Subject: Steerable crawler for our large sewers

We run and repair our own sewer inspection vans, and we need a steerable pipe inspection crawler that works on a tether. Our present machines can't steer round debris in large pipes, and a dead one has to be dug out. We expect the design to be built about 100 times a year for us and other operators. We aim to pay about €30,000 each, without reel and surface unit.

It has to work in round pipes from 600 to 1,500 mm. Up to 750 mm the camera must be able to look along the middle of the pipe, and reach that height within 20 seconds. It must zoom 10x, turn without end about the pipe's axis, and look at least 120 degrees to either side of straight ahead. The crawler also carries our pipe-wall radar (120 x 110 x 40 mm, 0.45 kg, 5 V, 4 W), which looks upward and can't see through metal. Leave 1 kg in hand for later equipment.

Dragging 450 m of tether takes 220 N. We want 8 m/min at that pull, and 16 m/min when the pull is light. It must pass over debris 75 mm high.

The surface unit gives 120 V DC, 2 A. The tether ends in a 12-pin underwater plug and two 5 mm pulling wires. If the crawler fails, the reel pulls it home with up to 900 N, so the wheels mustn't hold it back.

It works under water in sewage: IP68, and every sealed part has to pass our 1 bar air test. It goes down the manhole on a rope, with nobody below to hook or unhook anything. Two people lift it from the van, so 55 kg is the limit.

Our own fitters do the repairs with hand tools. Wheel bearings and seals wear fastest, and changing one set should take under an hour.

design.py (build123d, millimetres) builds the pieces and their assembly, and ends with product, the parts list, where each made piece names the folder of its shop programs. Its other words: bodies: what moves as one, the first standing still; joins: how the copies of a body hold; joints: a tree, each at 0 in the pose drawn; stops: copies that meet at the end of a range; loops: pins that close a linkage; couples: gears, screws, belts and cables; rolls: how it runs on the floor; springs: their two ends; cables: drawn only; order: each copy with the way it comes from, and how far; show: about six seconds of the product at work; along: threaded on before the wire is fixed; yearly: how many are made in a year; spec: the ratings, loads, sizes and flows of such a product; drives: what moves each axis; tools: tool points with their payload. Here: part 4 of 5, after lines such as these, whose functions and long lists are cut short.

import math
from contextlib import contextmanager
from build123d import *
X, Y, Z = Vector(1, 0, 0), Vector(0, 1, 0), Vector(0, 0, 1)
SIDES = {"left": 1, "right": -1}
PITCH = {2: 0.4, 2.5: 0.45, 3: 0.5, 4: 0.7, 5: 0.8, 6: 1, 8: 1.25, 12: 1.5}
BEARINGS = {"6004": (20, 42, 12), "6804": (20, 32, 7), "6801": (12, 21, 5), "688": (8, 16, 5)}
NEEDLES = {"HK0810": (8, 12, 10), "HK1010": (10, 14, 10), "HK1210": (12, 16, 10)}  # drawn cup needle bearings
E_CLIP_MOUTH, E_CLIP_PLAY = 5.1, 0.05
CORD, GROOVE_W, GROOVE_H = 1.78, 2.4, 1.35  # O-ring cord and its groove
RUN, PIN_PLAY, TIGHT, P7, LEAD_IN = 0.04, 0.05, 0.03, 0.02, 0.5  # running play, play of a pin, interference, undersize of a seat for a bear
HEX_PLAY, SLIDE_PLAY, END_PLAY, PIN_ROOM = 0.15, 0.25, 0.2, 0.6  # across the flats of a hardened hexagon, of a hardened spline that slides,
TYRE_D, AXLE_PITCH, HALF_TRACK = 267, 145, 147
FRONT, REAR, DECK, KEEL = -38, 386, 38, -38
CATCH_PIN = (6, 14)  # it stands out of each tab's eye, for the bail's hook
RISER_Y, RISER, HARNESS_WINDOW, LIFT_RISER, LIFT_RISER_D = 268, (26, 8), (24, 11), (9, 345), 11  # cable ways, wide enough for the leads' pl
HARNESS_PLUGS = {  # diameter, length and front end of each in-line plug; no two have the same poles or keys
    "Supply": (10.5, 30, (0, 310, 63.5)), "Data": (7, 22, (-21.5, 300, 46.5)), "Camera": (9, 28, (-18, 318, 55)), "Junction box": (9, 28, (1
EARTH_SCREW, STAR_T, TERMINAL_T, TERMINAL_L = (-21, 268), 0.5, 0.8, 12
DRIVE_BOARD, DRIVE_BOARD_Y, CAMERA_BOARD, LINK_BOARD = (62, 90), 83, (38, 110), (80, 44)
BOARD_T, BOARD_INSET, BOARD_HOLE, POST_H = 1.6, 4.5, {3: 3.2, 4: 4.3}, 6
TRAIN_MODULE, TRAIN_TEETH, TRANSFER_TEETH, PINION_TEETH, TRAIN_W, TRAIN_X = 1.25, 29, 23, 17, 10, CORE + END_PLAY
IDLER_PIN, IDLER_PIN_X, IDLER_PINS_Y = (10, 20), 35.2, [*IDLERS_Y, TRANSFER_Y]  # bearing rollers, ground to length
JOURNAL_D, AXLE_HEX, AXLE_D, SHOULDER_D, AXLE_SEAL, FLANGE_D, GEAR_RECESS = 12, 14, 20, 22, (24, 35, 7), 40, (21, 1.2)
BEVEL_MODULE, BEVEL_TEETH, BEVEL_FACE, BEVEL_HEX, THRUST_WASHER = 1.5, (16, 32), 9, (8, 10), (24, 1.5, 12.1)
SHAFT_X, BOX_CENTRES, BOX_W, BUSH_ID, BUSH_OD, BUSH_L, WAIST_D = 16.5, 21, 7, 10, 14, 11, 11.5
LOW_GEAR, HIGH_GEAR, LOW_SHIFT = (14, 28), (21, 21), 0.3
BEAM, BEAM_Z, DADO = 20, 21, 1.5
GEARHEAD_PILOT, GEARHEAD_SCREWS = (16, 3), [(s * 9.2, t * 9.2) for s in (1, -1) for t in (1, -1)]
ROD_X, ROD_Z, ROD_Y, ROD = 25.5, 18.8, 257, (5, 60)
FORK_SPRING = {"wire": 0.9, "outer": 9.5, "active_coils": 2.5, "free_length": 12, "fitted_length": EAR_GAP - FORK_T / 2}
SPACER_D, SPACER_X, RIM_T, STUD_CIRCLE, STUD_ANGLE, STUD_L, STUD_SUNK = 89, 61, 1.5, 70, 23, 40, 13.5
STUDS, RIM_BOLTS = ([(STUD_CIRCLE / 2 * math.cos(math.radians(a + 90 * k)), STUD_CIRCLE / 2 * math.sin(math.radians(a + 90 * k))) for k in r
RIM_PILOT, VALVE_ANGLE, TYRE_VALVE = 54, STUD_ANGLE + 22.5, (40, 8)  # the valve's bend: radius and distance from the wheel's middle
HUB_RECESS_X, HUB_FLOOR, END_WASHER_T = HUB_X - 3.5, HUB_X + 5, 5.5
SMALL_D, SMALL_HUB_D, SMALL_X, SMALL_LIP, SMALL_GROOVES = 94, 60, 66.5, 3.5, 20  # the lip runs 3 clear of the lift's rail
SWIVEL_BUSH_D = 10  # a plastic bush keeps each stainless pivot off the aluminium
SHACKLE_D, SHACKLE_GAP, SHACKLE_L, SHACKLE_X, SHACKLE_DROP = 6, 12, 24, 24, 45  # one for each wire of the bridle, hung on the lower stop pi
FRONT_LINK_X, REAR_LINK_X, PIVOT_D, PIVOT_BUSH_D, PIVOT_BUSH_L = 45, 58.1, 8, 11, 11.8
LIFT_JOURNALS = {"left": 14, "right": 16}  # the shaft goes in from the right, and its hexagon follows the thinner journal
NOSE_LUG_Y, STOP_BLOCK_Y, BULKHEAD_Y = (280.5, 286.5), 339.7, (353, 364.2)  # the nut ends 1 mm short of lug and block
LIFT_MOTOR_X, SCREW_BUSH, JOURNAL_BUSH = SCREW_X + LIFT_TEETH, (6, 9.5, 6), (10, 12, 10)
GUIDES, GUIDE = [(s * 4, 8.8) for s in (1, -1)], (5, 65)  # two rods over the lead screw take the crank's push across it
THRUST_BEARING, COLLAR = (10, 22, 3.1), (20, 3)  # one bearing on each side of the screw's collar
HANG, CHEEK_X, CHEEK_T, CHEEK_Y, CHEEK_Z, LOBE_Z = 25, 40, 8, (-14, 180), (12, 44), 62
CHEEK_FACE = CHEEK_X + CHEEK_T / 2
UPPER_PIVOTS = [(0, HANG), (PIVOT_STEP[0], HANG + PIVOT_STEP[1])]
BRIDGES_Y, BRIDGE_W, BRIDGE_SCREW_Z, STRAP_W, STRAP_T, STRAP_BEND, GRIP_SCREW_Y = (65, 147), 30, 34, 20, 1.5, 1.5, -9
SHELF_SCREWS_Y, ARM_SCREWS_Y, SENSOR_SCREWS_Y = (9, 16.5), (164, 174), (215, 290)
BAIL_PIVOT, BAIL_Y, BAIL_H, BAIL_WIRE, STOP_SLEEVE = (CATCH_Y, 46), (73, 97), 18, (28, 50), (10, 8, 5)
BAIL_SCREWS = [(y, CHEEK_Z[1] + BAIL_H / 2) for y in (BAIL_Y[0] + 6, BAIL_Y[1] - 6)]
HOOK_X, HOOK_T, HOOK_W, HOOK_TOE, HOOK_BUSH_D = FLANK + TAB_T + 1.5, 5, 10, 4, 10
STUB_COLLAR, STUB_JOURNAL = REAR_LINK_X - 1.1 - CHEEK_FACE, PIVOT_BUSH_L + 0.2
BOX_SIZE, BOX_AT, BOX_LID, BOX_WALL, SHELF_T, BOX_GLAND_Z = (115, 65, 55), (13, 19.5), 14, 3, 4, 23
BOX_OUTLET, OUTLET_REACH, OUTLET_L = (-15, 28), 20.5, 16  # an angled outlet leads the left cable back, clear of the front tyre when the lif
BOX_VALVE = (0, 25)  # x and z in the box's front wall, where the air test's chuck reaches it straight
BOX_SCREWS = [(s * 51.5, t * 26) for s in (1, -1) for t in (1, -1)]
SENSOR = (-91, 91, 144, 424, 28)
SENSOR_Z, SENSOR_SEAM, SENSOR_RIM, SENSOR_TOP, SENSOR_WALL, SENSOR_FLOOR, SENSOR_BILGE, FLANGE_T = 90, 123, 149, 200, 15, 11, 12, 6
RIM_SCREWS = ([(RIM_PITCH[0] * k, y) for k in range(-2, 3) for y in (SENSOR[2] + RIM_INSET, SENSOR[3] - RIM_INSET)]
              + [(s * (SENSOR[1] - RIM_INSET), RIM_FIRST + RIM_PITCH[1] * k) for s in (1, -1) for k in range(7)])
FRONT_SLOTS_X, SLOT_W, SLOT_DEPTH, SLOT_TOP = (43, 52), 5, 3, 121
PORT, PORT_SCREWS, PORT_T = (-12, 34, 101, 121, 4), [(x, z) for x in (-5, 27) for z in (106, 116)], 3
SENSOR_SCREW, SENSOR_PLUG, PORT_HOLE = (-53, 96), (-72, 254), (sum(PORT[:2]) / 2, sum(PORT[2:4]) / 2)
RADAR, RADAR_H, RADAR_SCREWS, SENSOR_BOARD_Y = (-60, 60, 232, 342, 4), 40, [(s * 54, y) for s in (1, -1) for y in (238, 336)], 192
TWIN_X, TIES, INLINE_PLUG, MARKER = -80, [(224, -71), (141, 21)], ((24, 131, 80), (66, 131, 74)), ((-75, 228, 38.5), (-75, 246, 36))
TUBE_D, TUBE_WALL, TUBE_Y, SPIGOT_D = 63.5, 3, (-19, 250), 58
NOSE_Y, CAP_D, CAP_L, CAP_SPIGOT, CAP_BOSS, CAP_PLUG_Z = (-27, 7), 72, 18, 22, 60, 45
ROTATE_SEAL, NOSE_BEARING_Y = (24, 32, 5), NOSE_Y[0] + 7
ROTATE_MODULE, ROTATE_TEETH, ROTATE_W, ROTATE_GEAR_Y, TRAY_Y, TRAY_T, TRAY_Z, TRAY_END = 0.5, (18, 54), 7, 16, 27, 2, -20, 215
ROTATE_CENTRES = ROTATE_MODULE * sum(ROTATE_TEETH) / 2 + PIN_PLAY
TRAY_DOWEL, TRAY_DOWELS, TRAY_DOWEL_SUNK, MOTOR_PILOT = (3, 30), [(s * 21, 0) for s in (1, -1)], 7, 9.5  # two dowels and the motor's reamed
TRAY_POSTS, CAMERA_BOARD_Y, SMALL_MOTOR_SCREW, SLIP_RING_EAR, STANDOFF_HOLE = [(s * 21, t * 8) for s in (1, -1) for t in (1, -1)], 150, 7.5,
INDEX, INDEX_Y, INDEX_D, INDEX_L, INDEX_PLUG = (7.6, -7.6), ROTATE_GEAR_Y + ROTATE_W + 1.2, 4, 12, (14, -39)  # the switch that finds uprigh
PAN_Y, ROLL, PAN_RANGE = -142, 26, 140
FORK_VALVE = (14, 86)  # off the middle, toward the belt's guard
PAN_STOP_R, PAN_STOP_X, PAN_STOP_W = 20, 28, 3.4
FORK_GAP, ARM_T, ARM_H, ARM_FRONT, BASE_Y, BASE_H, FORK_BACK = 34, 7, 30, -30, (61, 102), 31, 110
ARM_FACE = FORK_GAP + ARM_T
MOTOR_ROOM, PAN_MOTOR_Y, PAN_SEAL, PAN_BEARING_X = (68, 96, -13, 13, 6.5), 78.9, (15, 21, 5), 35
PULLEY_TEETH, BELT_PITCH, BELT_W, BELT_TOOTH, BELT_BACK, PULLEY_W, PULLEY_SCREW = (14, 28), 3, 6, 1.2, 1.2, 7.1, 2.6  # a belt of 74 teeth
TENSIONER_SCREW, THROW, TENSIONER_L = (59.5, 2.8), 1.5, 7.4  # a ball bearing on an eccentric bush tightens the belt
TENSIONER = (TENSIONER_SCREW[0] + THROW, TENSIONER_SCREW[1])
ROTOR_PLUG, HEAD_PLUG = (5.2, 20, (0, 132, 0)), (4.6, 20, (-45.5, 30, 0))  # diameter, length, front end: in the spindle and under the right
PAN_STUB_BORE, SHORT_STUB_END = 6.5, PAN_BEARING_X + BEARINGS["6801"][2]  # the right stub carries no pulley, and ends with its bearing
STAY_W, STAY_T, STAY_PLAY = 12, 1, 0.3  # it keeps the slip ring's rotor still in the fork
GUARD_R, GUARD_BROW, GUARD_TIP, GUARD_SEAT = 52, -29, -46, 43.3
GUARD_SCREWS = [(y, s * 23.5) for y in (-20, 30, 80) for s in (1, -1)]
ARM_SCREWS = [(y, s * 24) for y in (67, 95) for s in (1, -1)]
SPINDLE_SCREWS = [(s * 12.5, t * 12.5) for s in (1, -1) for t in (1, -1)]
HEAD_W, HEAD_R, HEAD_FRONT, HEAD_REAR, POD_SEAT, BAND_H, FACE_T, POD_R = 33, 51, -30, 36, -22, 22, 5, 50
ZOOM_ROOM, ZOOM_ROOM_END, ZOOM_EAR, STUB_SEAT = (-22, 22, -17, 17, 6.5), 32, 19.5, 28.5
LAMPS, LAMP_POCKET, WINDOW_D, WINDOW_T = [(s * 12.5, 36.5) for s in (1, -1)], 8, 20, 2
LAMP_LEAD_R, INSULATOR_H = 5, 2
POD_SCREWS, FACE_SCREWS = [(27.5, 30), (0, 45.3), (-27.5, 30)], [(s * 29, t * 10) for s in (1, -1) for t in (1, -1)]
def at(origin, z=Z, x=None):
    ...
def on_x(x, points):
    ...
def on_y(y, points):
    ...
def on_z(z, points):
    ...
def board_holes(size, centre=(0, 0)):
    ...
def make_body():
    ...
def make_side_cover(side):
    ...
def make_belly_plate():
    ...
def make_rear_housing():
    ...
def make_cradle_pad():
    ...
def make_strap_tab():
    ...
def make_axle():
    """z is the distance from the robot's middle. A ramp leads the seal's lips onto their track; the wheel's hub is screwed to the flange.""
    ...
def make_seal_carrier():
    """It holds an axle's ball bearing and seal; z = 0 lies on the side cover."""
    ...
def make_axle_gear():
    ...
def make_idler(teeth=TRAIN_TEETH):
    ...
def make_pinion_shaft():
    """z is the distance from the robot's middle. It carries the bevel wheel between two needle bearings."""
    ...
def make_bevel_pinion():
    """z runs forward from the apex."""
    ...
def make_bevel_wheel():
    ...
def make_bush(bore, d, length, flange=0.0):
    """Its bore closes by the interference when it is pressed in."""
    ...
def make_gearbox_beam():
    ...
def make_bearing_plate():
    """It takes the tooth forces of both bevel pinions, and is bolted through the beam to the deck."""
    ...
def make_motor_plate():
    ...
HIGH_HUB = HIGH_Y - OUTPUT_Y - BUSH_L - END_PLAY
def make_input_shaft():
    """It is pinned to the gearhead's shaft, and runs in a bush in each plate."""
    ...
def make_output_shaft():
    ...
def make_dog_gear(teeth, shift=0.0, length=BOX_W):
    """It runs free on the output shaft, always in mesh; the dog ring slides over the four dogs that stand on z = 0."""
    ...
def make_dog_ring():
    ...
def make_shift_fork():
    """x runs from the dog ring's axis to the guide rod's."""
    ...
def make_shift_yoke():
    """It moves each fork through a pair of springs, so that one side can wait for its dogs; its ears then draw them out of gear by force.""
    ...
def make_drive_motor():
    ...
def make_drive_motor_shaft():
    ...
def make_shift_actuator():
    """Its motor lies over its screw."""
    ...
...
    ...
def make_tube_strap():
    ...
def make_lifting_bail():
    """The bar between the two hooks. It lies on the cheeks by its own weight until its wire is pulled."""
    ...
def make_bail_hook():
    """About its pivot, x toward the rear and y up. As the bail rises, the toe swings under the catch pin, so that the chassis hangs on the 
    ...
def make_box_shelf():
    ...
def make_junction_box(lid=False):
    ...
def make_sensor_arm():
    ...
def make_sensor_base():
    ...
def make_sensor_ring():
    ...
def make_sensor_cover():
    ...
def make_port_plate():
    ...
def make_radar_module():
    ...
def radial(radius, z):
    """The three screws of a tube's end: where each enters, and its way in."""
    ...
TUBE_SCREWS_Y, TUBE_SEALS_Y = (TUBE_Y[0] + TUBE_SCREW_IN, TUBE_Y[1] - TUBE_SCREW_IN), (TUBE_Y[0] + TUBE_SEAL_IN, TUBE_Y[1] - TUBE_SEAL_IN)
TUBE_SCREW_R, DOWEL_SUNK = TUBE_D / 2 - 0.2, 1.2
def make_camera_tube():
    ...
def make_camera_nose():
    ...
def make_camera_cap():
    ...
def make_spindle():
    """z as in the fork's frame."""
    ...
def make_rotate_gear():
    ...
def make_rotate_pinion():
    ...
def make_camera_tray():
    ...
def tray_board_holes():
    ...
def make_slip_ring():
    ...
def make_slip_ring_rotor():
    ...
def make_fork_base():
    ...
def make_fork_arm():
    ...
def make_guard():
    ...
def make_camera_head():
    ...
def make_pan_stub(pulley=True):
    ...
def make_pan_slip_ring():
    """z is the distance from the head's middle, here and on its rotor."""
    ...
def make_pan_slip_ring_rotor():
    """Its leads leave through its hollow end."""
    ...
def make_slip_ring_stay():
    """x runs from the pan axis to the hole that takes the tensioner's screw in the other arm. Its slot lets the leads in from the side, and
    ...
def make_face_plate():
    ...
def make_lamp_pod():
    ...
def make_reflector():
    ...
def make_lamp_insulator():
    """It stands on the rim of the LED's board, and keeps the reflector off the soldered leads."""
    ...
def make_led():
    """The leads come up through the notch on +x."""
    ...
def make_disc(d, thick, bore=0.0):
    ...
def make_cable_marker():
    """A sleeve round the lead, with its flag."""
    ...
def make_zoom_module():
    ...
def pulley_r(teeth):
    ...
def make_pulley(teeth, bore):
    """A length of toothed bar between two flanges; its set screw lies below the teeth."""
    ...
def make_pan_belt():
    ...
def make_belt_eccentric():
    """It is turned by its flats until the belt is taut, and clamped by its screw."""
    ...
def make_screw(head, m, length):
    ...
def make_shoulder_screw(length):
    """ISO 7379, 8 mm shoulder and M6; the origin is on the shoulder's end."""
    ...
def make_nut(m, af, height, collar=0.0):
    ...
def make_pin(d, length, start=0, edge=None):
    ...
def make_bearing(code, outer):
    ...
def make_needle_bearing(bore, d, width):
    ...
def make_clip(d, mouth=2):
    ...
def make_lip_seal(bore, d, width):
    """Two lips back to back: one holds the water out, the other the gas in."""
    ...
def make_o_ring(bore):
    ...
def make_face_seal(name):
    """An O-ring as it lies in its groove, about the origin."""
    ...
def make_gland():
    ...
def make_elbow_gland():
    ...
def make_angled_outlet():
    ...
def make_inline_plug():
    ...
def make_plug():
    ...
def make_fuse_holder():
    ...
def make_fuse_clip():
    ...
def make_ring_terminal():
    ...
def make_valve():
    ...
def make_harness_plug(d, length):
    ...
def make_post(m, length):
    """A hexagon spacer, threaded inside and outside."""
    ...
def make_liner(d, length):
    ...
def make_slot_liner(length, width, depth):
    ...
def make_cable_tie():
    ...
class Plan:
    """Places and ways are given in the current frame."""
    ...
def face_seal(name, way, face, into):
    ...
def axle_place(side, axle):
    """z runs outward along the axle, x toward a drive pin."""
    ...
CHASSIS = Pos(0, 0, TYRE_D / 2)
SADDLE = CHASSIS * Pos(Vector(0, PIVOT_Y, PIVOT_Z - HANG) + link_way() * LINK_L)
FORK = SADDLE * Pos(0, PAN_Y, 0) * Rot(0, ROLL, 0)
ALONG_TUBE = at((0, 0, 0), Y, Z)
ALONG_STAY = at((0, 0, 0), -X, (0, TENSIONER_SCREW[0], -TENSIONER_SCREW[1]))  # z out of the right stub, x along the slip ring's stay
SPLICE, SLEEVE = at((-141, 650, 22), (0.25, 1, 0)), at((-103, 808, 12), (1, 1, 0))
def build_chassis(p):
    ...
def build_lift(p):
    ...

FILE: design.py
def build_head(p):
    p.frame, p.body = FORK, "head"
    head = p.put("Camera head")
    stubs = {s: p.put("Pan stub" if s > 0 else "Short pan stub", at((0, 0, 0), s * X, -Y), s * X, 20, join=(head, "press")) for s in (1, -1)}
    for s in (1, -1):
        p.put("Pin 3x8", at((s * PAN_STOP_X, PAN_STOP_R, 0), s * X), s * X, 15, join=(head, "press"))
    p.put("Cable bush 6.5x4", at((-ZOOM_ROOM[1] - 0.5, 0, 0), -X), -X, 30, join=(stubs[-1], "press"))
    case, _ = p.unit(["Pan slip ring", "Pan slip ring rotor"], ALONG_STAY, [None, "fork"], -X)
    p.joins.append([case, stubs[-1], "glue"])  # neutral-cure silicone; it is pushed in as far as the cable bush
    for s in (1, -1):
        for x, z in LAMPS:
            floor = at((x, POD_SEAT + LAMP_POCKET, s * z), -Y, -s * Z)
            p.put("LED", floor, -Y, 20, join=(head, "glue"))
            p.put("Lamp insulator", floor * Pos(0, 0, BOARD_T), -Y, 20)
            p.put("Reflector", floor * Pos(0, 0, BOARD_T + INSULATOR_H), -Y, 20)
            p.put("O-ring 16", floor * Pos(0, 0, LAMP_POCKET - GROOVE_H / 2), -Y, 20)
            p.put("Lamp window", floor * Pos(0, 0, LAMP_POCKET), -Y, 20)
        p.put("Lamp pod", Rot(0, 90 - 90 * s, 0), -Y)
        p.screws("Sunk screw M2.5x12", [(x, HEAD_FRONT, s * z) for x, z in POD_SCREWS], Y)
    with p.aside("face", -Y, 70):
        plate = p.put("Face plate")
        p.put("Lens window", at((0, HEAD_FRONT - 2.8, 0), Y), Y, join=(plate, "glue"))
        p.put("Face plate seal", face_seal("Face plate", Y, HEAD_FRONT, -1), Y)
        p.put("Zoom module", way=Y)
        p.screws("Cap screw M2x4", [(s * ZOOM_EAR, HEAD_FRONT + 1.5, 0) for s in (1, -1)], -Y)
    p.screws("Cap screw M2.5x8", on_y(HEAD_FRONT - FACE_T + 2.5, FACE_SCREWS), Y)
    return stubs


def build_fork(p):
    stubs = build_head(p)
    p.body = "fork"
    for name, s in SIDES.items():
        out = s * X
        with p.aside(f"{name} arm", out, 70):
            arm = p.put("Fork arm", Rot(0, 90 - 90 * s, 0))
            p.joins.append([p.bearing("6801", at(out * PAN_BEARING_X, out), -out, arm, "head"), stubs[s], "press"])
            p.put("Pan seal", at(out * (PAN_BEARING_X - PAN_SEAL[2] - 1), out), -out, 15, join=(arm, "press"))
            p.put("Fork arm seal", face_seal("Fork arm", X, s * FORK_GAP, s), -out)
            if s > 0:
                p.unit(["Camera motor", "Pan motor shaft"], at((FORK_GAP, PAN_MOTOR_Y, 0), X, Z), [None, "pan motor"], -X)
                p.screws("Sunk screw M2x10", [(ARM_FACE, PAN_MOTOR_Y, t * SMALL_MOTOR_SCREW) for t in (1, -1)], -X)
            else:
                p.put("Cable bush 9.5x7", at((-FORK_GAP, PAN_MOTOR_Y, 0), out), out, 15, join=(arm, "press"))
        if s > 0:
            p.put("Fork base", way=-X, travel=70)
        p.screws("Sunk screw M3x12", on_x(s * ARM_FACE, ARM_SCREWS), -out)
        if s > 0:  # the fork's harness is threaded through the spindle while the motor's room is still open
            p.put("O-ring 12", at((0, FORK_BACK - GROOVE_H / 2, 0), Y), Y)
            spindle = p.put("Spindle", ALONG_TUBE, Y)
            p.put("Cable bush 7x53", at((0, FORK_BACK - 4, 0), Y), Y, 70, join=(spindle, "press"))
            p.screws("Sunk screw M4x12", on_y(FORK_BACK + 4, SPINDLE_SCREWS), -Y)
            p.put("Rotor plug", at(ROTOR_PLUG[2], Y), Y, 50)
    p.put("Slip ring stay", ALONG_STAY * Pos(0, 0, ARM_FACE), -X, 20)
    p.screws("Button screw M2.5x5", [(-ARM_FACE - STAY_T, TENSIONER_SCREW[0], -TENSIONER_SCREW[1])], X)
    p.put("Head plug", at(HEAD_PLUG[2], Y), -X)
    for pulley, body, y, screw, top in (("Pan pulley", "head", 0, "Set screw M3x6", 11.5), ("Motor pulley", "pan motor", PAN_MOTOR_Y, "Set screw M3x3", 4.5)):
        p.put(pulley, at((ARM_FACE + END_PLAY, y, 0), X, -Y), X, 15, body)
        p.put(screw, at((ARM_FACE + END_PLAY + PULLEY_SCREW, y - top, 0), -Y), -Y, 10, body)
    with p.aside("tensioner", X, 15):
        eccentric = p.put("Belt eccentric", at((ARM_FACE, *TENSIONER), X, Y))
        _, inner = p.unit(["Bearing 688 outer ring", "Bearing 688 inner ring"], at((ARM_FACE + 1.2, *TENSIONER), X), ["tensioner", None], -X, 10)
        p.joins.append([inner, eccentric, "press"])
    p.put("Pan belt", at((ARM_FACE + END_PLAY + (PULLEY_W - BELT_W) / 2, 0, 0), X, Y), in_place="wound")
    p.screws("Sunk screw M2.5x12", on_x(ARM_FACE + TENSIONER_L, [TENSIONER_SCREW]), -X)
    for s in (1, -1):
        p.put("Guard seal", face_seal("Guard", X, s * ARM_FACE, s), s * X)
        p.put("Guard", Rot(0, 90 - 90 * s, 0), s * X)
        p.screws("Button screw M3x8", on_x(s * GUARD_SEAT, GUARD_SCREWS), -s * X)
    p.put("Valve", at((*FORK_VALVE, -BASE_H), -Z), -Z)
    return spindle


def build_camera(p):
    spindle = build_fork(p)
    p.frame, p.body = SADDLE, "saddle"
    along = lambda y: ALONG_TUBE * Pos(0, 0, y)
    with p.aside("nose", Y):
        nose = p.put("Camera nose", ALONG_TUBE)
        for y, way in ((NOSE_BEARING_Y, -Y), (NOSE_Y[1] - BEARINGS["6804"][2], Y)):
            p.joins.append([p.bearing("6804", along(y), way, nose, "fork"), spindle, "press"])
        p.put("Rotate seal", along(NOSE_Y[0]), -Y, 15, join=(nose, "press"))
        p.put("O-ring 55", along(TUBE_SEALS_Y[0]), Y)
    p.frame, p.body = FORK, "fork"
    p.put("Circlip 20", along(NOSE_Y[1] + 0.05 - PAN_Y), Y)
    gear = p.put("Rotate gear", along(ROTATE_GEAR_Y - PAN_Y), Y)
    p.put("Magnet", at((INDEX[0], ROTATE_GEAR_Y + ROTATE_W - 2 - PAN_Y, INDEX[1]), Y), Y, 10, join=(gear, "glue"))
    p.screws("Set screw M3x4", [(0, ROTATE_GEAR_Y - 3.25 - PAN_Y, 12)], -Z)
    p.frame, p.body = SADDLE, "saddle"
    p.step([p.copy("Post M3x20", at(point, Y)) for point in on_y(NOSE_Y[1], TRAY_POSTS)], Y)
    for point in on_y(NOSE_Y[1] - TRAY_DOWEL_SUNK, TRAY_DOWELS):
        p.put("Pin 3x30", at(point, Y), Y, 20, join=(nose, "press"))
    with p.aside("tray", Y):  # the fork's plug is drawn out of the spindle, joined to the slip ring's, and pushed back as the tray goes on
        tray, back = p.put("Camera tray"), TRAY_Y + TRAY_T
        for point in on_z(TRAY_Z, tray_board_holes()):
            p.put("Standoff M3x8", Pos(point), -Z, 15, join=(tray, "press"))
        axis = Pos(0, 0, ROTATE_CENTRES) * along(ROTATE_GEAR_Y) * Rot(0, 0, 180 / ROTATE_TEETH[0] - ROLL * ROTATE_TEETH[1] / ROTATE_TEETH[0])
        flat = Plane(axis).x_dir
        p.step([p.copy("Camera motor", at((0, back, ROTATE_CENTRES), -Y, X)), p.copy("Rotate motor shaft", at((0, back, ROTATE_CENTRES), -Y, flat.cross(-Y)), "rotate motor")], Y)
        p.screws("Cap screw M2x6", [(s * SMALL_MOTOR_SCREW, TRAY_Y, ROTATE_CENTRES) for s in (1, -1)], Y)
        p.put("Rotate pinion", axis, -Y, 15, "rotate motor")
        p.put("Set screw M2.5x2.5", at(axis.position - 2.5 * Y + 4 * flat, flat), flat, 8, "rotate motor")
        _, rotor = p.unit(["Slip ring", "Slip ring rotor"], at((0, back, 0), Y, X), [None, "fork"], Y)
        p.joins.append([rotor, spindle, "glue"])  # a dab of silicone, which lets go when the tray is drawn off
        p.screws("Cap screw M2x5", [(s * SLIP_RING_EAR, TRAY_Y, 0) for s in (1, -1)], Y)
        p.put("Hall switch", at((INDEX[0], INDEX_Y, INDEX[1]), Y), Y, 20, join=(tray, "glue"))
        p.put("Camera board", Pos(0, CAMERA_BOARD_Y, TRAY_Z + 8), Z)
        p.screws("Button screw M3x6", on_z(TRAY_Z + 8 + BOARD_T, tray_board_holes()), -Z)
    p.screws("Button screw M3x8", on_y(TRAY_Y + TRAY_T, TRAY_POSTS), -Y)
    p.put("Camera tube", ALONG_TUBE, Y, 250)
    with p.aside("cap", Y):
        p.put("Camera cap", ALONG_TUBE)
        p.put("O-ring 55", along(TUBE_SEALS_Y[1]), -Y)
        p.put("Plug", at((0, TUBE_Y[1], CAP_PLUG_Z), -Y), -Y, 10)
        p.screws("Sealing screw M6x8", [(0, TUBE_Y[1] + 9, CAP_BOSS)], -Z)
    p.frame = SADDLE * ALONG_TUBE
    for point, way in (screw for y in TUBE_SCREWS_Y for screw in radial(TUBE_SCREW_R, y)):
        p.screws("Sunk screw M3x8", [point], way)


def build_saddle(p):
    p.frame, p.body = SADDLE, "saddle"
    p.put("Saddle cheek left")
    for y in BRIDGES_Y:
        bridge = p.put("Saddle bridge", Pos(0, y, 0), -X)
        p.put("Pin 3x12", Pos(0, y, TUBE_D / 2 - DOWEL_SUNK), Z, 20, join=(bridge, "press"))
        p.screws("Sunk screw M4x16", on_x(CHEEK_FACE, bridge_screws(y)), -X)
    p.put("Saddle cheek right", way=-X)
    p.screws("Sunk screw M4x16", on_x(-CHEEK_FACE, [q for y in BRIDGES_Y for q in bridge_screws(y)]), X)
    for s in (1, -1):
        p.put("Sensor arm", Pos(s * CHEEK_X, 0, 0), Z)
        p.screws("Cap screw M4x30", [(s * CHEEK_X, y, SENSOR_Z - 5) for y in ARM_SCREWS_Y], -Z)
    with p.aside("junction box", Z):
        p.put("Box shelf", Pos(0, 0, CHEEK_Z[1]))
        p.frame = SADDLE * Pos(*BOX_AT, CHEEK_Z[1] + SHELF_T)
        p.put("Junction box", way=Z)
        p.put("Link board", Pos(0, 0, BOX_WALL + POST_H), Z)
        p.screws("Button screw M3x6", on_z(BOX_WALL + POST_H + BOARD_T, board_holes(LINK_BOARD)), -Z)
        p.put("Gland", at((-BOX_SIZE[0] / 2, 0, BOX_GLAND_Z), -X), -X)
        p.put("Angled outlet", at((BOX_SIZE[0] / 2, *BOX_OUTLET), X, Y), X)
        p.put("Valve", at((BOX_VALVE[0], -BOX_SIZE[1] / 2, BOX_VALVE[1]), -Y), -Y)
        p.put("Junction box lid", way=Z)
        p.screws("Sunk screw M4x50", on_z(-SHELF_T, BOX_SCREWS), Z)
    p.screws("Cap screw M3x35", [(s * CHEEK_X, y, CHEEK_Z[0]) for s in (1, -1) for y in SHELF_SCREWS_Y], Z)
    with p.aside("sensor", Z):
        floor, posts = SENSOR_Z + SENSOR_FLOOR, board_holes(LINK_BOARD, (0, SENSOR_BOARD_Y))
        p.put("Sensor base")
        p.put("Radar module", Pos(0, 0, floor), Z)
        p.screws("Button screw M3x8", on_z(floor + 2, RADAR_SCREWS), -Z)
        p.step([p.copy("Post M3x6", Pos(point)) for point in on_z(floor, posts)], Z)
        p.put("Link board", Pos(0, SENSOR_BOARD_Y, floor + POST_H), Z)
        p.screws("Button screw M3x6", on_z(floor + POST_H + BOARD_T, posts), -Z)
        for name, z in (("Sensor ring", SENSOR_SEAM), ("Sensor cover", SENSOR_RIM)):
            p.put("Sensor seal", face_seal("Sensor", Z, z, -1), Z)
            p.put(name, way=Z, travel=60)
        p.screws("Button screw M4x40", on_z(SENSOR_RIM + FLANGE_T, RIM_SCREWS), -Z)
        p.put("O-ring 10", at((PORT_HOLE[0], SENSOR[2] + GROOVE_H / 2, PORT_HOLE[1]), Y), -Y)
        p.put("Port plate", at((0, SENSOR[2], 0), -Y, X), -Y)
        p.screws("Button screw M3x8", on_y(SENSOR[2] - PORT_T, PORT_SCREWS), Y)
        p.screws("Cap screw M4x6", on_y(SENSOR[2] + SLOT_DEPTH, [SENSOR_SCREW]), Y)
        p.put("Plug", at((*SENSOR_PLUG, SENSOR_Z), -Z), -Z, 10)
    p.screws("Button screw M4x16", [(s * CHEEK_X, y, SENSOR_Z - 10) for s in (1, -1) for y in SENSOR_SCREWS_Y], Z)
    with p.aside("camera", -Z, 120):
        build_camera(p)
    for y in BRIDGES_Y:
        p.put("Tube strap", Pos(0, y, 0), -Z, 60)
        p.screws("Cap screw M4x10", [(s * CHEEK_X, y, CHEEK_Z[0] - STRAP_T) for s in (1, -1)], Z)
        p.screws("Grip screw M5x10", [(0, y + GRIP_SCREW_Y, TUBE_D / 2 + 10)], -Z)


def build_bail(p):
    p.body = "bail"
    with p.aside("bail", Z, 100):
        p.put("Lifting bail")
        for s in (1, -1):
            p.put("Stop sleeve", at((s * BAIL_WIRE[0], BAIL_Y[1], BAIL_WIRE[1]), Y), Y, 15)
    for name, s in SIDES.items():
        out, end = s * X, CHEEK_FACE + STUB_COLLAR + STUB_JOURNAL
        pivot = lambda x: at((s * x, *BAIL_PIVOT), out)
        p.put("Pivot stub", pivot(CHEEK_FACE), out, 30, "saddle")
        with p.aside(f"{name} hook", out, 20):
            hook = p.put("Bail hook", at((min(s * HOOK_X, s * (HOOK_X + HOOK_T)), *BAIL_PIVOT), X, Y))
            p.put("Hook bush", pivot(HOOK_X), out, 15, join=(hook, "press"))
        p.body = "saddle"
        p.put("Wide washer M5", pivot(end), out)
        p.screws("Cap screw M5x35", [pivot(end + 1.2).position], -out)
        p.body = "bail"
        p.screws("Button screw M4x12", on_x(s * (HOOK_X + HOOK_T), BAIL_SCREWS), -out)


def build_wheels(p):
    for name, s in SIDES.items():
        for axle in ("middle", "front", "rear"):
            p.frame, p.body = CHASSIS * axle_place(s, axle), f"{name} {axle} axle"
            if axle == "middle":
                with p.aside(f"{name} small wheel", Z):
                    p.put("Small tyre", Pos(0, 0, SMALL_X), way=Z, join=(p.put("Small hub"), "overmould"))
                p.screws("Sunk screw M8x20", [(0, 0, HUB_FLOOR)], -Z)
            else:
                p.put("Hub spacer", way=Z)
                p.put("End washer", Pos(0, 0, HUB_FLOOR), Z, 80)
                p.screws("Sunk screw M8x25", [(0, 0, HUB_FLOOR + END_WASHER_T)], -Z)
        for axle in ("front", "rear"):
            p.frame, p.body = CHASSIS * axle_place(s, axle) * Pos(0, 0, HALF_TRACK), f"{name} {axle} axle"
            nuts = lambda name, points: p.step([p.copy(name, at((u, v, RIM_T), Z, (v, -u, 0))) for u, v in points], Z)
            p.step([p.copy("Stud M8x40", Pos(*stud, STUD_L - STUD_SUNK - RIM_T)) for stud in STUDS], Z, 20)
            with p.aside(f"{name} {axle} wheel", Z, 100):
                p.put("Rim half", Rot(0, 0, 2 * STUD_ANGLE) * Rot(180, 0, 0))
                p.step([p.copy("Tyre"), p.copy("Inner tube", Rot(0, 0, VALVE_ANGLE))], Z, 100)
                p.put("Outer rim half", way=Z, travel=60)
                p.screws("Cap screw M6x12", on_z(-RIM_T, RIM_BOLTS), Z)
                nuts("Lock nut M6", RIM_BOLTS)
            nuts("Lock nut M8", STUDS)


def build():
    p = Plan()
    p.frame = CHASSIS
    build_chassis(p)
    build_lift(p)
    p.frame, p.body = SADDLE, "saddle"
    for s in (1, -1):
        p.put("Pivot stub", at((s * CHEEK_FACE, *UPPER_PIVOTS[1]), s * X), -s * X, 20)
    with p.aside("saddle", Z, 100):
        build_saddle(p)
    for s in (1, -1):
        end = CHEEK_FACE + STUB_COLLAR + STUB_JOURNAL
        p.put("Shoulder screw 8x12", at((s * CHEEK_FACE, *UPPER_PIVOTS[0]), s * X), s * X)
        p.put("Wide washer M5", at((s * end, *UPPER_PIVOTS[1]), s * X), s * X)
        p.screws("Cap screw M5x35", [(s * (end + 1.2), *UPPER_PIVOTS[1])], -s * X)
    build_bail(p)
    p.body = "saddle"
    p.put("Inline plug", at(INLINE_PLUG[0], Vector(INLINE_PLUG[1]) - INLINE_PLUG[0]), Z)
    p.put("Cable marker", at(MARKER[0], Vector(MARKER[1]) - MARKER[0], X), -X)
    for y, z in TIES:
        p.put("Cable tie", at((TWIN_X, y, z), (0, -0.3, 1), X), body="rear links", in_place="tied")
    build_wheels(p)
    p.frame, p.body = Location(), "chassis"
    p.put("Splice chamber", SPLICE, Z)
    p.put("Tether sleeve", SLEEVE, Z)
    return p


plan = build()


def copies(name, piece):
    return [place * piece for place in plan.places[name]]


if __name__ == "__main__":
    assembly = Compound(children=[
        *copies("Body", make_body()),  # Body
        *copies("Bearing plate", make_bearing_plate()),  # Bearing plate
        *copies("Gear bush", make_bush(BUSH_ID, BUSH_OD, BUSH_L)),  # Gear bush
        *copies("Output shaft", make_output_shaft()),  # Output shaft
        *copies("Low gear", make_dog_gear(LOW_GEAR[1], -LOW_SHIFT)),  # Low gear
        *copies("Input shaft", make_input_shaft()),  # Input shaft
        *copies("High gear", make_dog_gear(HIGH_GEAR[1], length=HIGH_HUB)),  # High gear
        *copies("Dog ring", make_dog_ring()),  # Dog ring
        *copies("Shift fork", make_shift_fork()),  # Shift fork
        *copies("Fork spring", make_disc(FORK_SPRING["outer"], FORK_SPRING["fitted_length"], FORK_SPRING["outer"] - 2 * FORK_SPRING["wire"])),  # Fork spring
        *copies("Bevel pinion", make_bevel_pinion()),  # Bevel pinion
        *copies("Shift yoke", make_shift_yoke()),  # Shift yoke
        *copies("Motor plate", make_motor_plate()),  # Motor plate
        *copies("Drive motor", make_drive_motor()),  # Drive motor
        *copies("Drive motor shaft", make_drive_motor_shaft()),  # Drive motor shaft
        *copies("Gearbox beam", make_gearbox_beam()),  # Gearbox beam
        *copies("Bevel wheel", make_bevel_wheel()),  # Bevel wheel
        *copies("Thrust washer", make_disc(*THRUST_WASHER)),  # Thrust washer
        *copies("Pinion shaft", make_pinion_shaft()),  # Pinion shaft
        *copies("Transfer idler", make_idler(TRANSFER_TEETH)),  # Transfer idler
        *copies("Idler", make_idler()),  # Idler
        *copies("Side cover left", make_side_cover(1)),  # Side cover left
        *copies("Axle", make_axle()),  # Axle
        *copies("Axle gear", make_axle_gear()),  # Axle gear
        *copies("Seal carrier", make_seal_carrier()),  # Seal carrier
        *copies("Axle seal", make_lip_seal(*AXLE_SEAL)),  # Axle seal
        *copies("Side cover seal", make_face_seal("Side cover")),  # Side cover seal
        *copies("Strap tab", make_strap_tab()),  # Strap tab
        *copies("Side cover right", make_side_cover(-1)),  # Side cover right
        *copies("Converter", make_converter()),  # Converter
        *copies("Fuse holder", make_fuse_holder()),  # Fuse holder
        *copies("Fuse clip", make_fuse_clip()),  # Fuse clip
        *copies("Drive board", make_board(DRIVE_BOARD, 4)),  # Drive board
        *copies("Gap pad", make_gap_pad()),  # Gap pad
        *copies("Supply plug", make_harness_plug(*HARNESS_PLUGS["Supply"][:2])),  # Supply plug
        *copies("Data plug", make_harness_plug(*HARNESS_PLUGS["Data"][:2])),  # Data plug
        *copies("Camera plug", make_harness_plug(*HARNESS_PLUGS["Camera"][:2])),  # Camera plug
        *copies("Junction box plug", make_harness_plug(*HARNESS_PLUGS["Junction box"][:2])),  # Junction box plug
        *copies("Lift plug", make_harness_plug(*HARNESS_PLUGS["Lift"][:2])),  # Lift plug
        *copies("Rotor plug", make_harness_plug(*ROTOR_PLUG[:2])),  # Rotor plug
        *copies("Head plug", make_harness_plug(*HEAD_PLUG[:2])),  # Head plug
        *copies("Brake resistor", make_brake_resistor()),  # Brake resistor
        *copies("Ring terminal", make_ring_terminal()),  # Ring terminal
        *copies("Shift actuator", make_shift_actuator()),  # Shift actuator
        *copies("Shift rod", make_shift_rod()),  # Shift rod
        *copies("Rear housing", make_rear_housing()),  # Rear housing
        *copies("Rear housing seal", make_face_seal("Rear housing")),  # Rear housing seal
        *copies("Elbow gland", make_elbow_gland()),  # Elbow gland
        *copies("Gland", make_gland()),  # Gland
        *copies("Belly seal", make_face_seal("Belly")),  # Belly seal
        *copies("Belly plate", make_belly_plate()),  # Belly plate
        *copies("Cradle pad", make_cradle_pad()),  # Cradle pad
        *copies("Connector bracket", make_connector_bracket()),  # Connector bracket
        *copies("Valve", make_valve()),  # Valve
        *copies("Hull valve", make_valve()),  # Hull valve
        *copies("Shackle", make_shackle()),  # Shackle
        *copies("Shackle pin", make_shackle_pin()),  # Shackle pin
        *copies("Swivel", make_swivel()),  # Swivel
        *copies("Swivel bush", make_disc(SWIVEL_BUSH_D + 2 * P7, 10, PIVOT_D + RUN)),  # Swivel bush
        *copies("Connector barrel", make_connector_barrel()),  # Connector barrel
        *copies("Tether socket", make_tether_socket()),  # Tether socket
        *copies("Tether plug", make_tether_plug()),  # Tether plug
        *copies("Lift rail", make_lift_rail()),  # Lift rail
        *copies("Lift housing", make_lift_housing()),  # Lift housing
        *copies("Lift shaft bush", make_shaft_bush(LIFT_JOURNALS["left"])),  # Lift shaft bush
        *copies("Large shaft bush", make_shaft_bush(LIFT_JOURNALS["right"])),  # Large shaft bush
        *copies("Lift crank", make_lift_crank()),  # Lift crank
        *copies("Lift shaft", make_lift_shaft()),  # Lift shaft
        *copies("Lift cover seal", make_face_seal("Lift cover")),  # Lift cover seal
        *copies("Lift cover", make_lift_cover()),  # Lift cover
        *copies("Screw bush", make_bush(*SCREW_BUSH)),  # Screw bush
        *copies("Journal bush", make_disc(JOURNAL_BUSH[1], JOURNAL_BUSH[2], JOURNAL_BUSH[0] + RUN)),  # Journal bush
        *copies("Thrust bearing", make_disc(THRUST_BEARING[1], THRUST_BEARING[2], THRUST_BEARING[0] + RUN)),  # Thrust bearing
        *copies("Slide block", make_slide_block()),  # Slide block
        *copies("Lift nut", make_lift_nut()),  # Lift nut
        *copies("Lead screw", make_lead_screw()),  # Lead screw
        *copies("Bearing clamp", make_bearing_clamp()),  # Bearing clamp
        *copies("Lift motor", make_gearmotor(22, 66, 8.5, 2, 6)),  # Lift motor
        *copies("Lift motor shaft", make_gearmotor_shaft(6, 27, pin=LIFT_GEAR_PIN_Y - BULKHEAD_Y[0])),  # Lift motor shaft
        *copies("Limit switch", make_limit_switch()),  # Limit switch
        *copies("Lift gear", make_lift_gear()),  # Lift gear
        *copies("Rear link", make_link(rear=True)),  # Rear link
        *copies("Pivot bush", make_bush(PIVOT_D, PIVOT_BUSH_D, PIVOT_BUSH_L, 1)),  # Pivot bush
        *copies("Front link", make_link()),  # Front link
        *copies("Pivot stub", make_pivot_stub()),  # Pivot stub
        *copies("Saddle cheek left", make_saddle_cheek(1)),  # Saddle cheek left
        *copies("Saddle bridge", make_saddle_bridge()),  # Saddle bridge
        *copies("Saddle cheek right", make_saddle_cheek(-1)),  # Saddle cheek right
        *copies("Lifting bail", make_lifting_bail()),  # Lifting bail

        *copies("Bail hook", make_bail_hook()),  # Bail hook
        *copies("Hook bush", make_disc(HOOK_BUSH_D + 2 * P7, HOOK_T, PIVOT_D + 2 * RUN)),  # Hook bush
        *copies("Catch pin", make_pin(*CATCH_PIN)),  # Catch pin
        *copies("Stop sleeve", make_disc(*STOP_SLEEVE)),  # Stop sleeve
        *copies("Sensor arm", make_sensor_arm()),  # Sensor arm
        *copies("Box shelf", make_box_shelf()),  # Box shelf
        *copies("Junction box", make_junction_box()),  # Junction box
        *copies("Link board", make_board(LINK_BOARD)),  # Link board
        *copies("Junction box lid", make_junction_box(lid=True)),  # Junction box lid
        *copies("Angled outlet", make_angled_outlet()),  # Angled outlet
        *copies("Sensor base", make_sensor_base()),  # Sensor base
        *copies("Radar module", make_radar_module()),  # Radar module
        *copies("Sensor seal", make_face_seal("Sensor")),  # Sensor seal
        *copies("Sensor ring", make_sensor_ring()),  # Sensor ring
        *copies("Sensor cover", make_sensor_cover()),  # Sensor cover
        *copies("Port plate", make_port_plate()),  # Port plate
        *copies("Plug", make_plug()),  # Plug
        *copies("Camera head", make_camera_head()),  # Camera head
        *copies("Pan stub", make_pan_stub()),  # Pan stub
        *copies("Short pan stub", make_pan_stub(pulley=False)),  # Short pan stub
        *copies("Pan slip ring", make_pan_slip_ring()),  # Pan slip ring
        *copies("Pan slip ring rotor", make_pan_slip_ring_rotor()),  # Pan slip ring rotor
        *copies("Slip ring stay", make_slip_ring_stay()),  # Slip ring stay
        *copies("LED", make_led()),  # LED
        *copies("Reflector", make_reflector()),  # Reflector
        *copies("Lamp insulator", make_lamp_insulator()),  # Lamp insulator
        *copies("Lamp window", make_disc(WINDOW_D, WINDOW_T)),  # Lamp window
        *copies("Lamp pod", make_lamp_pod()),  # Lamp pod
        *copies("Face plate", make_face_plate()),  # Face plate
        *copies("Lens window", make_disc(30, 2.5)),  # Lens window
        *copies("Face plate seal", make_face_seal("Face plate")),  # Face plate seal
        *copies("Zoom module", make_zoom_module()),  # Zoom module
        *copies("Fork arm", make_fork_arm()),  # Fork arm
        *copies("Pan seal", make_lip_seal(*PAN_SEAL)),  # Pan seal
        *copies("Fork arm seal", make_face_seal("Fork arm")),  # Fork arm seal
        *copies("Camera motor", make_gearmotor(19, 56, SMALL_MOTOR_SCREW, 2, 4)),  # Camera motor
        *copies("Pan motor shaft", make_gearmotor_shaft(4, 14, 6)),  # Pan motor shaft
        *copies("Fork base", make_fork_base()),  # Fork base
        *copies("Pan pulley", make_pulley(PULLEY_TEETH[1], 12)),  # Pan pulley
        *copies("Motor pulley", make_pulley(PULLEY_TEETH[0], 4)),  # Motor pulley
        *copies("Pan belt", make_pan_belt()),  # Pan belt
        *copies("Belt eccentric", make_belt_eccentric()),  # Belt eccentric
        *copies("Guard seal", make_face_seal("Guard")),  # Guard seal
        *copies("Guard", make_guard()),  # Guard
        *copies("Spindle", make_spindle()),  # Spindle
        *copies("Camera nose", make_camera_nose()),  # Camera nose
        *copies("Rotate seal", make_lip_seal(*ROTATE_SEAL)),  # Rotate seal
        *copies("Rotate gear", make_rotate_gear()),  # Rotate gear
        *copies("Magnet", make_disc(2, 2)),  # Magnet
        *copies("Camera tray", make_camera_tray()),  # Camera tray
        *copies("Rotate motor shaft", make_gearmotor_shaft(4, 18, 6)),  # Rotate motor shaft
        *copies("Rotate pinion", make_rotate_pinion()),  # Rotate pinion
        *copies("Slip ring", make_slip_ring()),  # Slip ring
        *copies("Slip ring rotor", make_slip_ring_rotor()),  # Slip ring rotor
        *copies("Hall switch", make_disc(INDEX_D, INDEX_L)),  # Hall switch
        *copies("Camera board", make_board(CAMERA_BOARD)),  # Camera board
        *copies("Camera tube", make_camera_tube()),  # Camera tube
        *copies("Camera cap", make_camera_cap()),  # Camera cap
        *copies("Tube strap", make_tube_strap()),  # Tube strap
        *copies("Inline plug", make_inline_plug()),  # Inline plug
        *copies("Cable tie", make_cable_tie()),  # Cable tie
        *copies("Cable marker", make_cable_marker()),  # Cable marker
        *copies("Small hub", make_small_hub()),  # Small hub
        *copies("Small tyre", make_small_tyre()),  # Small tyre
        *copies("End washer", make_end_washer()),  # End washer
        *copies("Hub spacer", make_hub_spacer()),  # Hub spacer
        *copies("Rim half", make_rim_half()),  # Rim half
        *copies("Outer rim half", make_rim_half(outer=True)),  # Outer rim half
        *copies("Tyre", make_tyre()),  # Tyre
        *copies("Inner tube", make_inner_tube()),  # Inner tube
        *copies("Splice chamber", make_splice_chamber()),  # Splice chamber
        *copies("Tether sleeve", make_tether_sleeve()),  # Tether sleeve
        *copies("Bearing 6004 inner ring", make_bearing("6004", outer=False)),  # Bearing 6004 inner ring
        *copies("Bearing 6004 outer ring", make_bearing("6004", outer=True)),  # Bearing 6004 outer ring
        *copies("Bearing 688 inner ring", make_bearing("688", outer=False)),  # Bearing 688 inner ring
        *copies("Bearing 688 outer ring", make_bearing("688", outer=True)),  # Bearing 688 outer ring
        *copies("Bearing 6801 inner ring", make_bearing("6801", outer=False)),  # Bearing 6801 inner ring
        *copies("Bearing 6801 outer ring", make_bearing("6801", outer=True)),  # Bearing 6801 outer ring
        *copies("Bearing 6804 inner ring", make_bearing("6804", outer=False)),  # Bearing 6804 inner ring
        *copies("Bearing 6804 outer ring", make_bearing("6804", outer=True)),  # Bearing 6804 outer ring
        *copies("Button screw M2.5x5", make_screw("button", 2.5, 5)),  # Button screw M2.5x5
        *copies("Button screw M3x16", make_screw("button", 3, 16)),  # Button screw M3x16
        *copies("Button screw M3x6", make_screw("button", 3, 6)),  # Button screw M3x6
        *copies("Button screw M3x8", make_screw("button", 3, 8)),  # Button screw M3x8
        *copies("Button screw M4x12", make_screw("button", 4, 12)),  # Button screw M4x12
        *copies("Button screw M4x16", make_screw("button", 4, 16)),  # Button screw M4x16
        *copies("Button screw M4x40", make_screw("button", 4, 40)),  # Button screw M4x40
        *copies("Button screw M4x6", make_screw("button", 4, 6)),  # Button screw M4x6
        *copies("Button screw M5x12", make_screw("button", 5, 12)),  # Button screw M5x12
        *copies("Cable edging 26x8x17", make_slot_liner(*RISER, DECK - BEAM_Z)),  # Cable edging 26x8x17
        *copies("Cable edging 24x11x11", make_slot_liner(*HARNESS_WINDOW, 11)),  # Cable edging 24x11x11
        *copies("Cable bush 6.5x4", make_liner(PAN_STUB_BORE, 4)),  # Cable bush 6.5x4
        *copies("Cable bush 7x53", make_liner(7, 53)),  # Cable bush 7x53
        *copies("Cable bush 9.5x7", make_liner(9.5, 7)),  # Cable bush 9.5x7
        *copies("Cap screw M2.5x8", make_screw("cap", 2.5, 8)),  # Cap screw M2.5x8
        *copies("Cap screw M2x14", make_screw("cap", 2, 14)),  # Cap screw M2x14
        *copies("Cap screw M2x4", make_screw("cap", 2, 4)),  # Cap screw M2x4
        *copies("Cap screw M2x5", make_screw("cap", 2, 5)),  # Cap screw M2x5
        *copies("Cap screw M2x6", make_screw("cap", 2, 6)),  # Cap screw M2x6
        *copies("Cap screw M3x20", make_screw("cap", 3, 20)),  # Cap screw M3x20
        *copies("Cap screw M3x35", make_screw("cap", 3, 35)),  # Cap screw M3x35
        *copies("Cap screw M4x10", make_screw("cap", 4, 10)),  # Cap screw M4x10
        *copies("Cap screw M4x16", make_screw("cap", 4, 16)),  # Cap screw M4x16
        *copies("Cap screw M4x30", make_screw("cap", 4, 30)),  # Cap screw M4x30
        *copies("Cap screw M4x6", make_screw("cap", 4, 6)),  # Cap screw M4x6
        *copies("Cap screw M5x16", make_screw("cap", 5, 16)),  # Cap screw M5x16
        *copies("Cap screw M5x25", make_screw("cap", 5, 25)),  # Cap screw M5x25
        *copies("Cap screw M5x35", make_screw("cap", 5, 35)),  # Cap screw M5x35
        *copies("Cap screw M5x50", make_screw("cap", 5, 50)),  # Cap screw M5x50
        *copies("Cap screw M6x12", make_screw("cap", 6, 12)),  # Cap screw M6x12
        *copies("Circlip 12", make_clip(12)),  # Circlip 12
        *copies("Circlip 8", make_clip(8, E_CLIP_MOUTH)),  # Circlip 8
        *copies("Circlip 20", make_clip(20)),  # Circlip 20
        *copies("Grip screw M5x10", make_screw("set", 5, 10)),  # Grip screw M5x10
        *copies("Lock nut M6", make_nut(6, 10, 5.2, 1.8)),  # Lock nut M6
        *copies("Lock nut M8", make_nut(8, 13, 6.8, 2.4)),  # Lock nut M8
        *copies("Lock washer M4", make_disc(8, STAR_T, 4.3)),  # Lock washer M4
        *copies("Needle bearing HK0810", make_needle_bearing(*NEEDLES["HK0810"])),  # Needle bearing HK0810
        *copies("Needle bearing HK1010", make_needle_bearing(*NEEDLES["HK1010"])),  # Needle bearing HK1010
        *copies("Needle bearing HK1210", make_needle_bearing(*NEEDLES["HK1210"])),  # Needle bearing HK1210
        *copies("O-ring 10", make_o_ring(10)),  # O-ring 10
        *copies("O-ring 12", make_o_ring(12)),  # O-ring 12
        *copies("O-ring 14", make_o_ring(14)),  # O-ring 14
        *copies("O-ring 16", make_o_ring(16)),  # O-ring 16
        *copies("O-ring 42", make_o_ring(42)),  # O-ring 42
        *copies("O-ring 55", make_o_ring(55)),  # O-ring 55
        *copies("Idler pin", make_pin(*IDLER_PIN, edge=0.4)),  # Idler pin
        *copies("Pin 3x12", make_pin(3, 12)),  # Pin 3x12
        *copies("Pin 3x8", make_pin(3, 8)),  # Pin 3x8
        *copies("Pin 4x16", make_pin(4, 16)),  # Pin 4x16
        *copies("Pin 5x16", make_pin(5, 16)),  # Pin 5x16
        *copies("Pin 3x30", make_pin(*TRAY_DOWEL)),  # Pin 3x30
        *copies("Pin 5x60", make_pin(*ROD)),  # Pin 5x60
        *copies("Pin 5x8", make_pin(5, 8)),  # Pin 5x8
        *copies("Pin 5x65", make_pin(*GUIDE)),  # Pin 5x65
        *copies("Pin 8x20", make_pin(8, 20)),  # Pin 8x20
        *copies("Pin 8x80", make_pin(8, 80)),  # Pin 8x80
        *copies("Post M3x20", make_post(3, 20)),  # Post M3x20
        *copies("Post M3x6", make_post(3, 6)),  # Post M3x6
        *copies("Post M4x6", make_post(4, 6)),  # Post M4x6
        *copies("Sealing screw M4x4", make_screw("button", 4, 4)),  # Sealing screw M4x4
        *copies("Sealing screw M6x8", make_screw("button", 6, 8)),  # Sealing screw M6x8
        *copies("Set screw M2.5x2.5", make_screw("set", 2.5, 2.5)),  # Set screw M2.5x2.5
        *copies("Set screw M3x3", make_screw("set", 3, 3)),  # Set screw M3x3
        *copies("Set screw M3x4", make_screw("set", 3, 4)),  # Set screw M3x4
        *copies("Set screw M3x6", make_screw("set", 3, 6)),  # Set screw M3x6
        *copies("Shoulder screw 8x12", make_shoulder_screw(12)),  # Shoulder screw 8x12
        *copies("Spring pin 2.5x10", make_pin(2.5, 10)),  # Spring pin 2.5x10
        *copies("Spring pin 2x12", make_pin(*LIFT_GEAR_PIN)),  # Spring pin 2x12
        *copies("Standoff M3x8", make_disc(4.2, 8, 3)),  # Standoff M3x8
        *copies("Steel sunk screw M3x12", make_screw("sunk", 3, 12)),  # Steel sunk screw M3x12
        *copies("Stud M8x40", make_pin(8, STUD_L, -STUD_L)),  # Stud M8x40
        *copies("Sunk screw M2.5x12", make_screw("sunk", 2.5, 12)),  # Sunk screw M2.5x12
        *copies("Sunk screw M2.5x5", make_screw("sunk", 2.5, 5)),  # Sunk screw M2.5x5
        *copies("Sunk screw M2x10", make_screw("sunk", 2, 10)),  # Sunk screw M2x10
        *copies("Sunk screw M3x10", make_screw("sunk", 3, 10)),  # Sunk screw M3x10
        *copies("Sunk screw M3x12", make_screw("sunk", 3, 12)),  # Sunk screw M3x12
        *copies("Sunk screw M3x8", make_screw("sunk", 3, 8)),  # Sunk screw M3x8
        *copies("Sunk screw M4x10", make_screw("sunk", 4, 10)),  # Sunk screw M4x10
        *copies("Sunk screw M4x12", make_screw("sunk", 4, 12)),  # Sunk screw M4x12
        *copies("Sunk screw M4x16", make_screw("sunk", 4, 16)),  # Sunk screw M4x16
        *copies("Sunk screw M4x50", make_screw("sunk", 4, 50)),  # Sunk screw M4x50
        *copies("Sunk screw M8x20", make_screw("sunk", 8, 20)),  # Sunk screw M8x20
        *copies("Sunk screw M8x25", make_screw("sunk", 8, 25)),  # Sunk screw M8x25
        *copies("Wide washer M5", make_disc(15, 1.2, 5.3)),  # Wide washer M5
    ])


# ================================================================ The product
BRASS, ALU, STAINLESS, CUT_STAINLESS, GEAR_STEEL, BRONZE = "brass C360", "aluminium 6061-T6", "stainless steel 304", "stainless steel 303", "case-hardening steel 16MnCr5", "phosphor bronze"
BRIGHT, GREY, BLACK = (f"{colour} anodised aluminium" for colour in ("#c8c9c6", "#9a9a94", "#17171a"))
MADE = [  # material, finish, pieces
    (BRASS, "brass", ["Body", "Side cover left", "Side cover right", "Rear housing", "Seal carrier", "Rotate gear"]),
    ("brass C260", "brass", ["Belly plate"]),  # like the body, so that sewage finds no galvanic pair
    (ALU, "aluminium", ["Gearbox beam", "Bearing plate", "Motor plate", "Reflector"]),
    (ALU, BRIGHT, ["Hub spacer", "Small hub", "Connector bracket", "Box shelf", "Sensor arm", "Sensor base", "Sensor ring", "Port plate", "Lamp pod", "Camera nose"]),
    (ALU, GREY, ["Lift rail", "Lift housing", "Lift cover", "Saddle cheek left", "Saddle cheek right", "Saddle bridge", "Lifting bail"]),
    (ALU, BLACK, ["Camera cap", "Fork base", "Fork arm", "Camera head", "Face plate"]),
    ("aluminium 5052-H32", "aluminium", ["Camera tray"]),
    (STAINLESS, "stainless steel", ["Strap tab", "Front link", "Rear link", "Bearing clamp", "Tube strap", "Camera tube", "Guard"]),
    (CUT_STAINLESS, "stainless steel", ["End washer", "Swivel", "Connector barrel", "Pivot stub", "Spindle", "Pan stub", "Rotate pinion", "Belt eccentric"]),
    ("stainless steel 420", "stainless steel", ["Axle", "Lift shaft"]),  # the axles are bought toughened, QT800
    (GEAR_STEEL, "steel", ["Axle gear", "Idler", "Transfer idler", "Pinion shaft", "Input shaft", "Output shaft", "Low gear", "High gear", "Dog ring"]),
    ("alloy steel 42CrMo4", "steel", ["Lift crank", "Lead screw", "Lift gear"]),  # bought toughened
    ("cast iron", "steel", ["Slide block"]),
    ("spring steel", "steel", ["Fork spring"]),
    (BRONZE, "bronze", ["Gear bush", "Pivot bush", "Lift shaft bush", "Large shaft bush", "Screw bush", "Shift yoke", "Shift fork", "Lift nut"]),
    ("rubber NBR", "#77787a rubber", ["Cradle pad"]),
    ("rubber NR", "black rubber", ["Small tyre"]),
    ("acetal (POM)", "#b4bcba plastic", ["Sensor cover", "Lamp insulator"]),
    ("acrylic", "clear", ["Lamp window"]),
    ("FR4", "#1d6b38 plastic", ["Drive board", "Camera board", "Link board"]),
    (STAINLESS, "stainless steel", ["Bail hook", "Slip ring stay"]),
    (CUT_STAINLESS, "stainless steel", ["Short pan stub"]),
]


def thread(male, d, start, end, pitch=None):
    return {"male": male, "d": d, "pitch": pitch or PITCH[d], "from": list(start), "to": list(end)}


def sockets(d, points, way, depth):
    return [thread(False, d, p, Vector(p) + way * depth) for p in points]


def bought(name, material, finish, grams=None, threads=None, **more):
    return {"bought": name, "material": material, "finish": finish, **({"grams": grams} if grams else {}), **({"threads": threads} if threads else {}), **more}


DRIVE_MOTOR = "DC motor 24 V 60 W, 32 mm, geared 103:1, with encoder"
LIFT_MOTOR = "DC motor 24 V 20 W, 22 mm, geared 109:1, with encoder"
CAMERA_MOTOR = "DC motor 24 V 3 W, 19 mm, geared 270:1, with slip clutch and encoder"
ACTUATOR, SLIP_RING = "miniature linear actuator 24 V 5 W, 400 N, 15 mm stroke, self-locking, with potentiometer", "capsule slip ring 12.4 mm, 12 ways, 2 A"
PAN_SLIP_RING = "miniature capsule slip ring 6.5 mm, 8 ways, 1 A, gold on gold, with flying leads"
D_SHACKLE = "stainless D shackle 6 mm with screw pin, working load 2 kN"
TYRE, ENCLOSURE = "knobby tyre 4.10-4 with inner tube and bent valve", "sealed enclosure 115 x 65 x 55 with lid"
BOUGHT = {
    "Drive motor": bought(DRIVE_MOTOR, "steel", "steel", 470, sockets(3, on_z(0, GEARHEAD_SCREWS), -Z, 6)),
    "Drive motor shaft": bought(DRIVE_MOTOR, "steel", "steel", 8),
    "Lift motor": bought(LIFT_MOTOR, "steel", "steel", 140, sockets(2, [(8.5, 0, 0), (-8.5, 0, 0)], -Z, 5)),
    "Lift motor shaft": bought(LIFT_MOTOR, "steel", "steel", 8),
    "Camera motor": bought(CAMERA_MOTOR, "steel", "steel", 65, sockets(2, [(s * SMALL_MOTOR_SCREW, 0, 0) for s in (1, -1)], -Z, 5)),
    "Pan motor shaft": bought(CAMERA_MOTOR, "steel", "steel", 2),
    "Rotate motor shaft": bought(CAMERA_MOTOR, "steel", "steel", 2),
    "Shift actuator": bought(ACTUATOR, "PA6", "black plastic", 55),
    "Shift rod": bought(ACTUATOR, "steel", "steel", 9),
    "Slip ring": bought(SLIP_RING, "PA6", "black plastic", 8, sockets(2, [(s * SLIP_RING_EAR, 0, 0) for s in (1, -1)], Z, 3)),
    "Slip ring rotor": bought(SLIP_RING, "PA6", "black plastic", 2),
    "Pan slip ring": bought(PAN_SLIP_RING, "PA6", "black plastic", 1),
    "Pan slip ring rotor": bought(PAN_SLIP_RING, "PA6", "black plastic", 0.5),
    "Converter": bought("quarter-brick DC converter 120 V to 24 V 200 W", "aluminium", "black plastic", 80),
    **{name: bought(f"case-hardened bevel gear, module {BEVEL_MODULE}, {teeth} teeth, hexagon bore", "steel", "blackened steel") for name, teeth in zip(("Bevel pinion", "Bevel wheel"), BEVEL_TEETH)},
    **{name: bought(f"hubless flanged timing pulley 3M, {teeth} teeth", "aluminium", "aluminium", threads=sockets(3, [(pulley_r(teeth), 0, PULLEY_SCREW)], -X, pulley_r(teeth) - bore / 2))
       for name, teeth, bore in zip(("Motor pulley", "Pan pulley"), PULLEY_TEETH, (4, 12))},
    "Pan belt": bought("GT3 timing belt 222-3M-6", "rubber", "black rubber"),
    "Thrust washer": bought("steel-backed PTFE thrust washer 12 x 24 x 1.5", "steel", "bronze"),
    "Thrust bearing": bought("needle thrust bearing AX 10 22 with its race CP 10 22", "steel", "steel"),
    "Journal bush": bought("wrapped steel-backed PTFE bush 10 x 12 x 10", "steel", "bronze"),
    "Swivel bush": bought("plastic sleeve bearing 8 x 10 x 10, oversize for an H7 seat", "PA6", "black plastic"),
    "Hook bush": bought("plastic sleeve bearing 8 x 10 x 5, oversize for an H7 seat", "PA6", "black plastic"),
    "Catch pin": bought("unhardened dowel pin ISO 2338 6 x 14, stainless A2", STAINLESS, "stainless steel"),
    **{f"Spring pin {size}": bought(f"slotted spring pin ISO 8752 {size}", "spring steel", "blackened steel") for size in ("2x12", "2.5x10")},
    "Gap pad": bought("self-adhesive thermal gap pad 38 x 10 x 7, 6 W/mK", "silicone", "#c88a96 rubber"),
    "Supply plug": bought("touch-proof locking in-line plug and socket, 2 poles and leading earth, 250 V 5 A", "PA6", "#d8641e plastic", 6),
    **{f"{name} plug": bought(f"keyed miniature in-line plug and socket, {poles} poles, 50 V 2 A", "PA6", "black plastic", 4) for name, poles in (("Junction box", 4), ("Data", 5), ("Camera", 6), ("Lift", 8))},
    **{f"{name} plug": bought(f"keyed nano-circular in-line plug and socket, {poles} poles, 1 A", "PA6", "black plastic", 1) for name, poles in (("Head", 7), ("Rotor", 12))},
    "Brake resistor": bought("thick-film power resistor 4.7 ohm 50 W, TO-220, insulated, with leads", "PA6", "black plastic", 2),
    "Idler pin": bought("hardened bearing roller DIN 5402 10 x 20", "steel", "steel"),
    "Tyre": bought(TYRE, "rubber", "#141414 rubber", 1000),
    "Inner tube": bought(TYRE, "rubber", "black rubber", 138),
    "Rim half": bought("inner half of a pressed steel split rim, 4 inch", "steel", "#101010 paint"),
    "Outer rim half": bought("outer half of a pressed steel split rim, 4 inch, with valve slot", "steel", "#101010 paint"),
    **{f"{name} seal": bought("twin-lip shaft seal {} x {} x {} NBR, 2 bar both ways, stainless springs".format(*sizes), "rubber NBR", "black rubber")
       for name, sizes in (("Axle", AXLE_SEAL), ("Pan", PAN_SEAL), ("Rotate", ROTATE_SEAL))},
    "Angled outlet": bought("sealed angled cable outlet M12 x 1.5 with O-ring", "PVC", "#f0c020 plastic", 12, [thread(True, 12, (0, 0, 0), (0, 0, -BOX_WALL))]),
    "Cable marker": bought("cable marker sleeve with flag, for 4 mm cable", "PVC", "#b9bfba plastic"),
    "Gland": {"bought": "GLAND M12", "finish": "chrome"},
    "Elbow gland": bought("elbow cable gland M12 x 1.5 with O-ring", "brass", "chrome", threads=[thread(True, 12, (0, 0, 0), (0, 0, -8))]),
    "Inline plug": bought("moulded waterproof in-line plug and socket, 4 poles", "PVC", "#f0c020 plastic"),
    "Cable tie": bought("cable tie 4.8 mm", "PA6", "black plastic", flexible=True),
    "Plug": bought("moulded waterproof plug and socket M12, 8 poles, with O-ring", "PVC", "#f0c020 plastic", 15, [thread(True, 12, (0, 0, 0), (0, 0, -5))]),
    **{name: bought(f"{metal} purge valve M6 with sealing ring and cap", metal, metal, threads=[thread(True, 6, (0, 0, 0), (0, 0, -6))]) for name, metal in (("Valve", "brass"), ("Hull valve", "stainless steel"))},
    "Shackle": bought(D_SHACKLE, "stainless steel", "stainless steel", threads=sockets(SHACKLE_D, [(SHACKLE_GAP / 2, 0, SHACKLE_PIN_Z)], X, SHACKLE_D)),
    "Shackle pin": bought(D_SHACKLE, "stainless steel", "stainless steel", threads=[thread(True, SHACKLE_D, *[(SHACKLE_GAP / 2 + x, 0, SHACKLE_PIN_Z) for x in (0, SHACKLE_D)])]),
    "Tether socket": bought("12-pin underwater bulkhead socket M20 with moulded pigtail", "stainless steel", "stainless steel", 70,
                            [thread(True, 20, (0, 0, 0), (0, 0, -12), 1.5), thread(True, 22, (0, 0, 6), (0, 0, 18), 1)]),
    "Tether plug": bought("12-pin underwater cable plug with locking sleeve", "PVC", "black plastic", 70, [thread(False, 22, (0, 0, 7), (0, 0, 18), 1)]),
    "Fuse holder": bought("in-line holder with ceramic fuse 5 x 20, T 3.15 A 250 V DC", "PA6", "black plastic", 8),
    "Fuse clip": bought("nylon P-clip 10 mm", "PA6", "white plastic", flexible=True),
    "Ring terminal": bought("crimped ring terminal M4 for the earth wire", "copper", "steel"),
    "Lock washer M4": bought("serrated lock washer DIN 6798 A M4", "stainless steel", "stainless steel"),
    "Hall switch": bought("Hall switch 5 V, 4 x 12", "PA6", "black plastic", 1),
    "Limit switch": bought("omnipolar Hall switch 5 V, on by 10 mT, flat case 4 x 3 x 1.5, with leads", "PA6", "black plastic"),
    "Grip screw M5x10": bought("nylon-tipped set screw M5 x 10", "stainless steel", "stainless steel", threads=[thread(True, 5, (0, 0, 0), (0, 0, -10))]),
    "Stop sleeve": bought("swaged stop sleeve for 5 mm wire rope", "copper", "copper"),
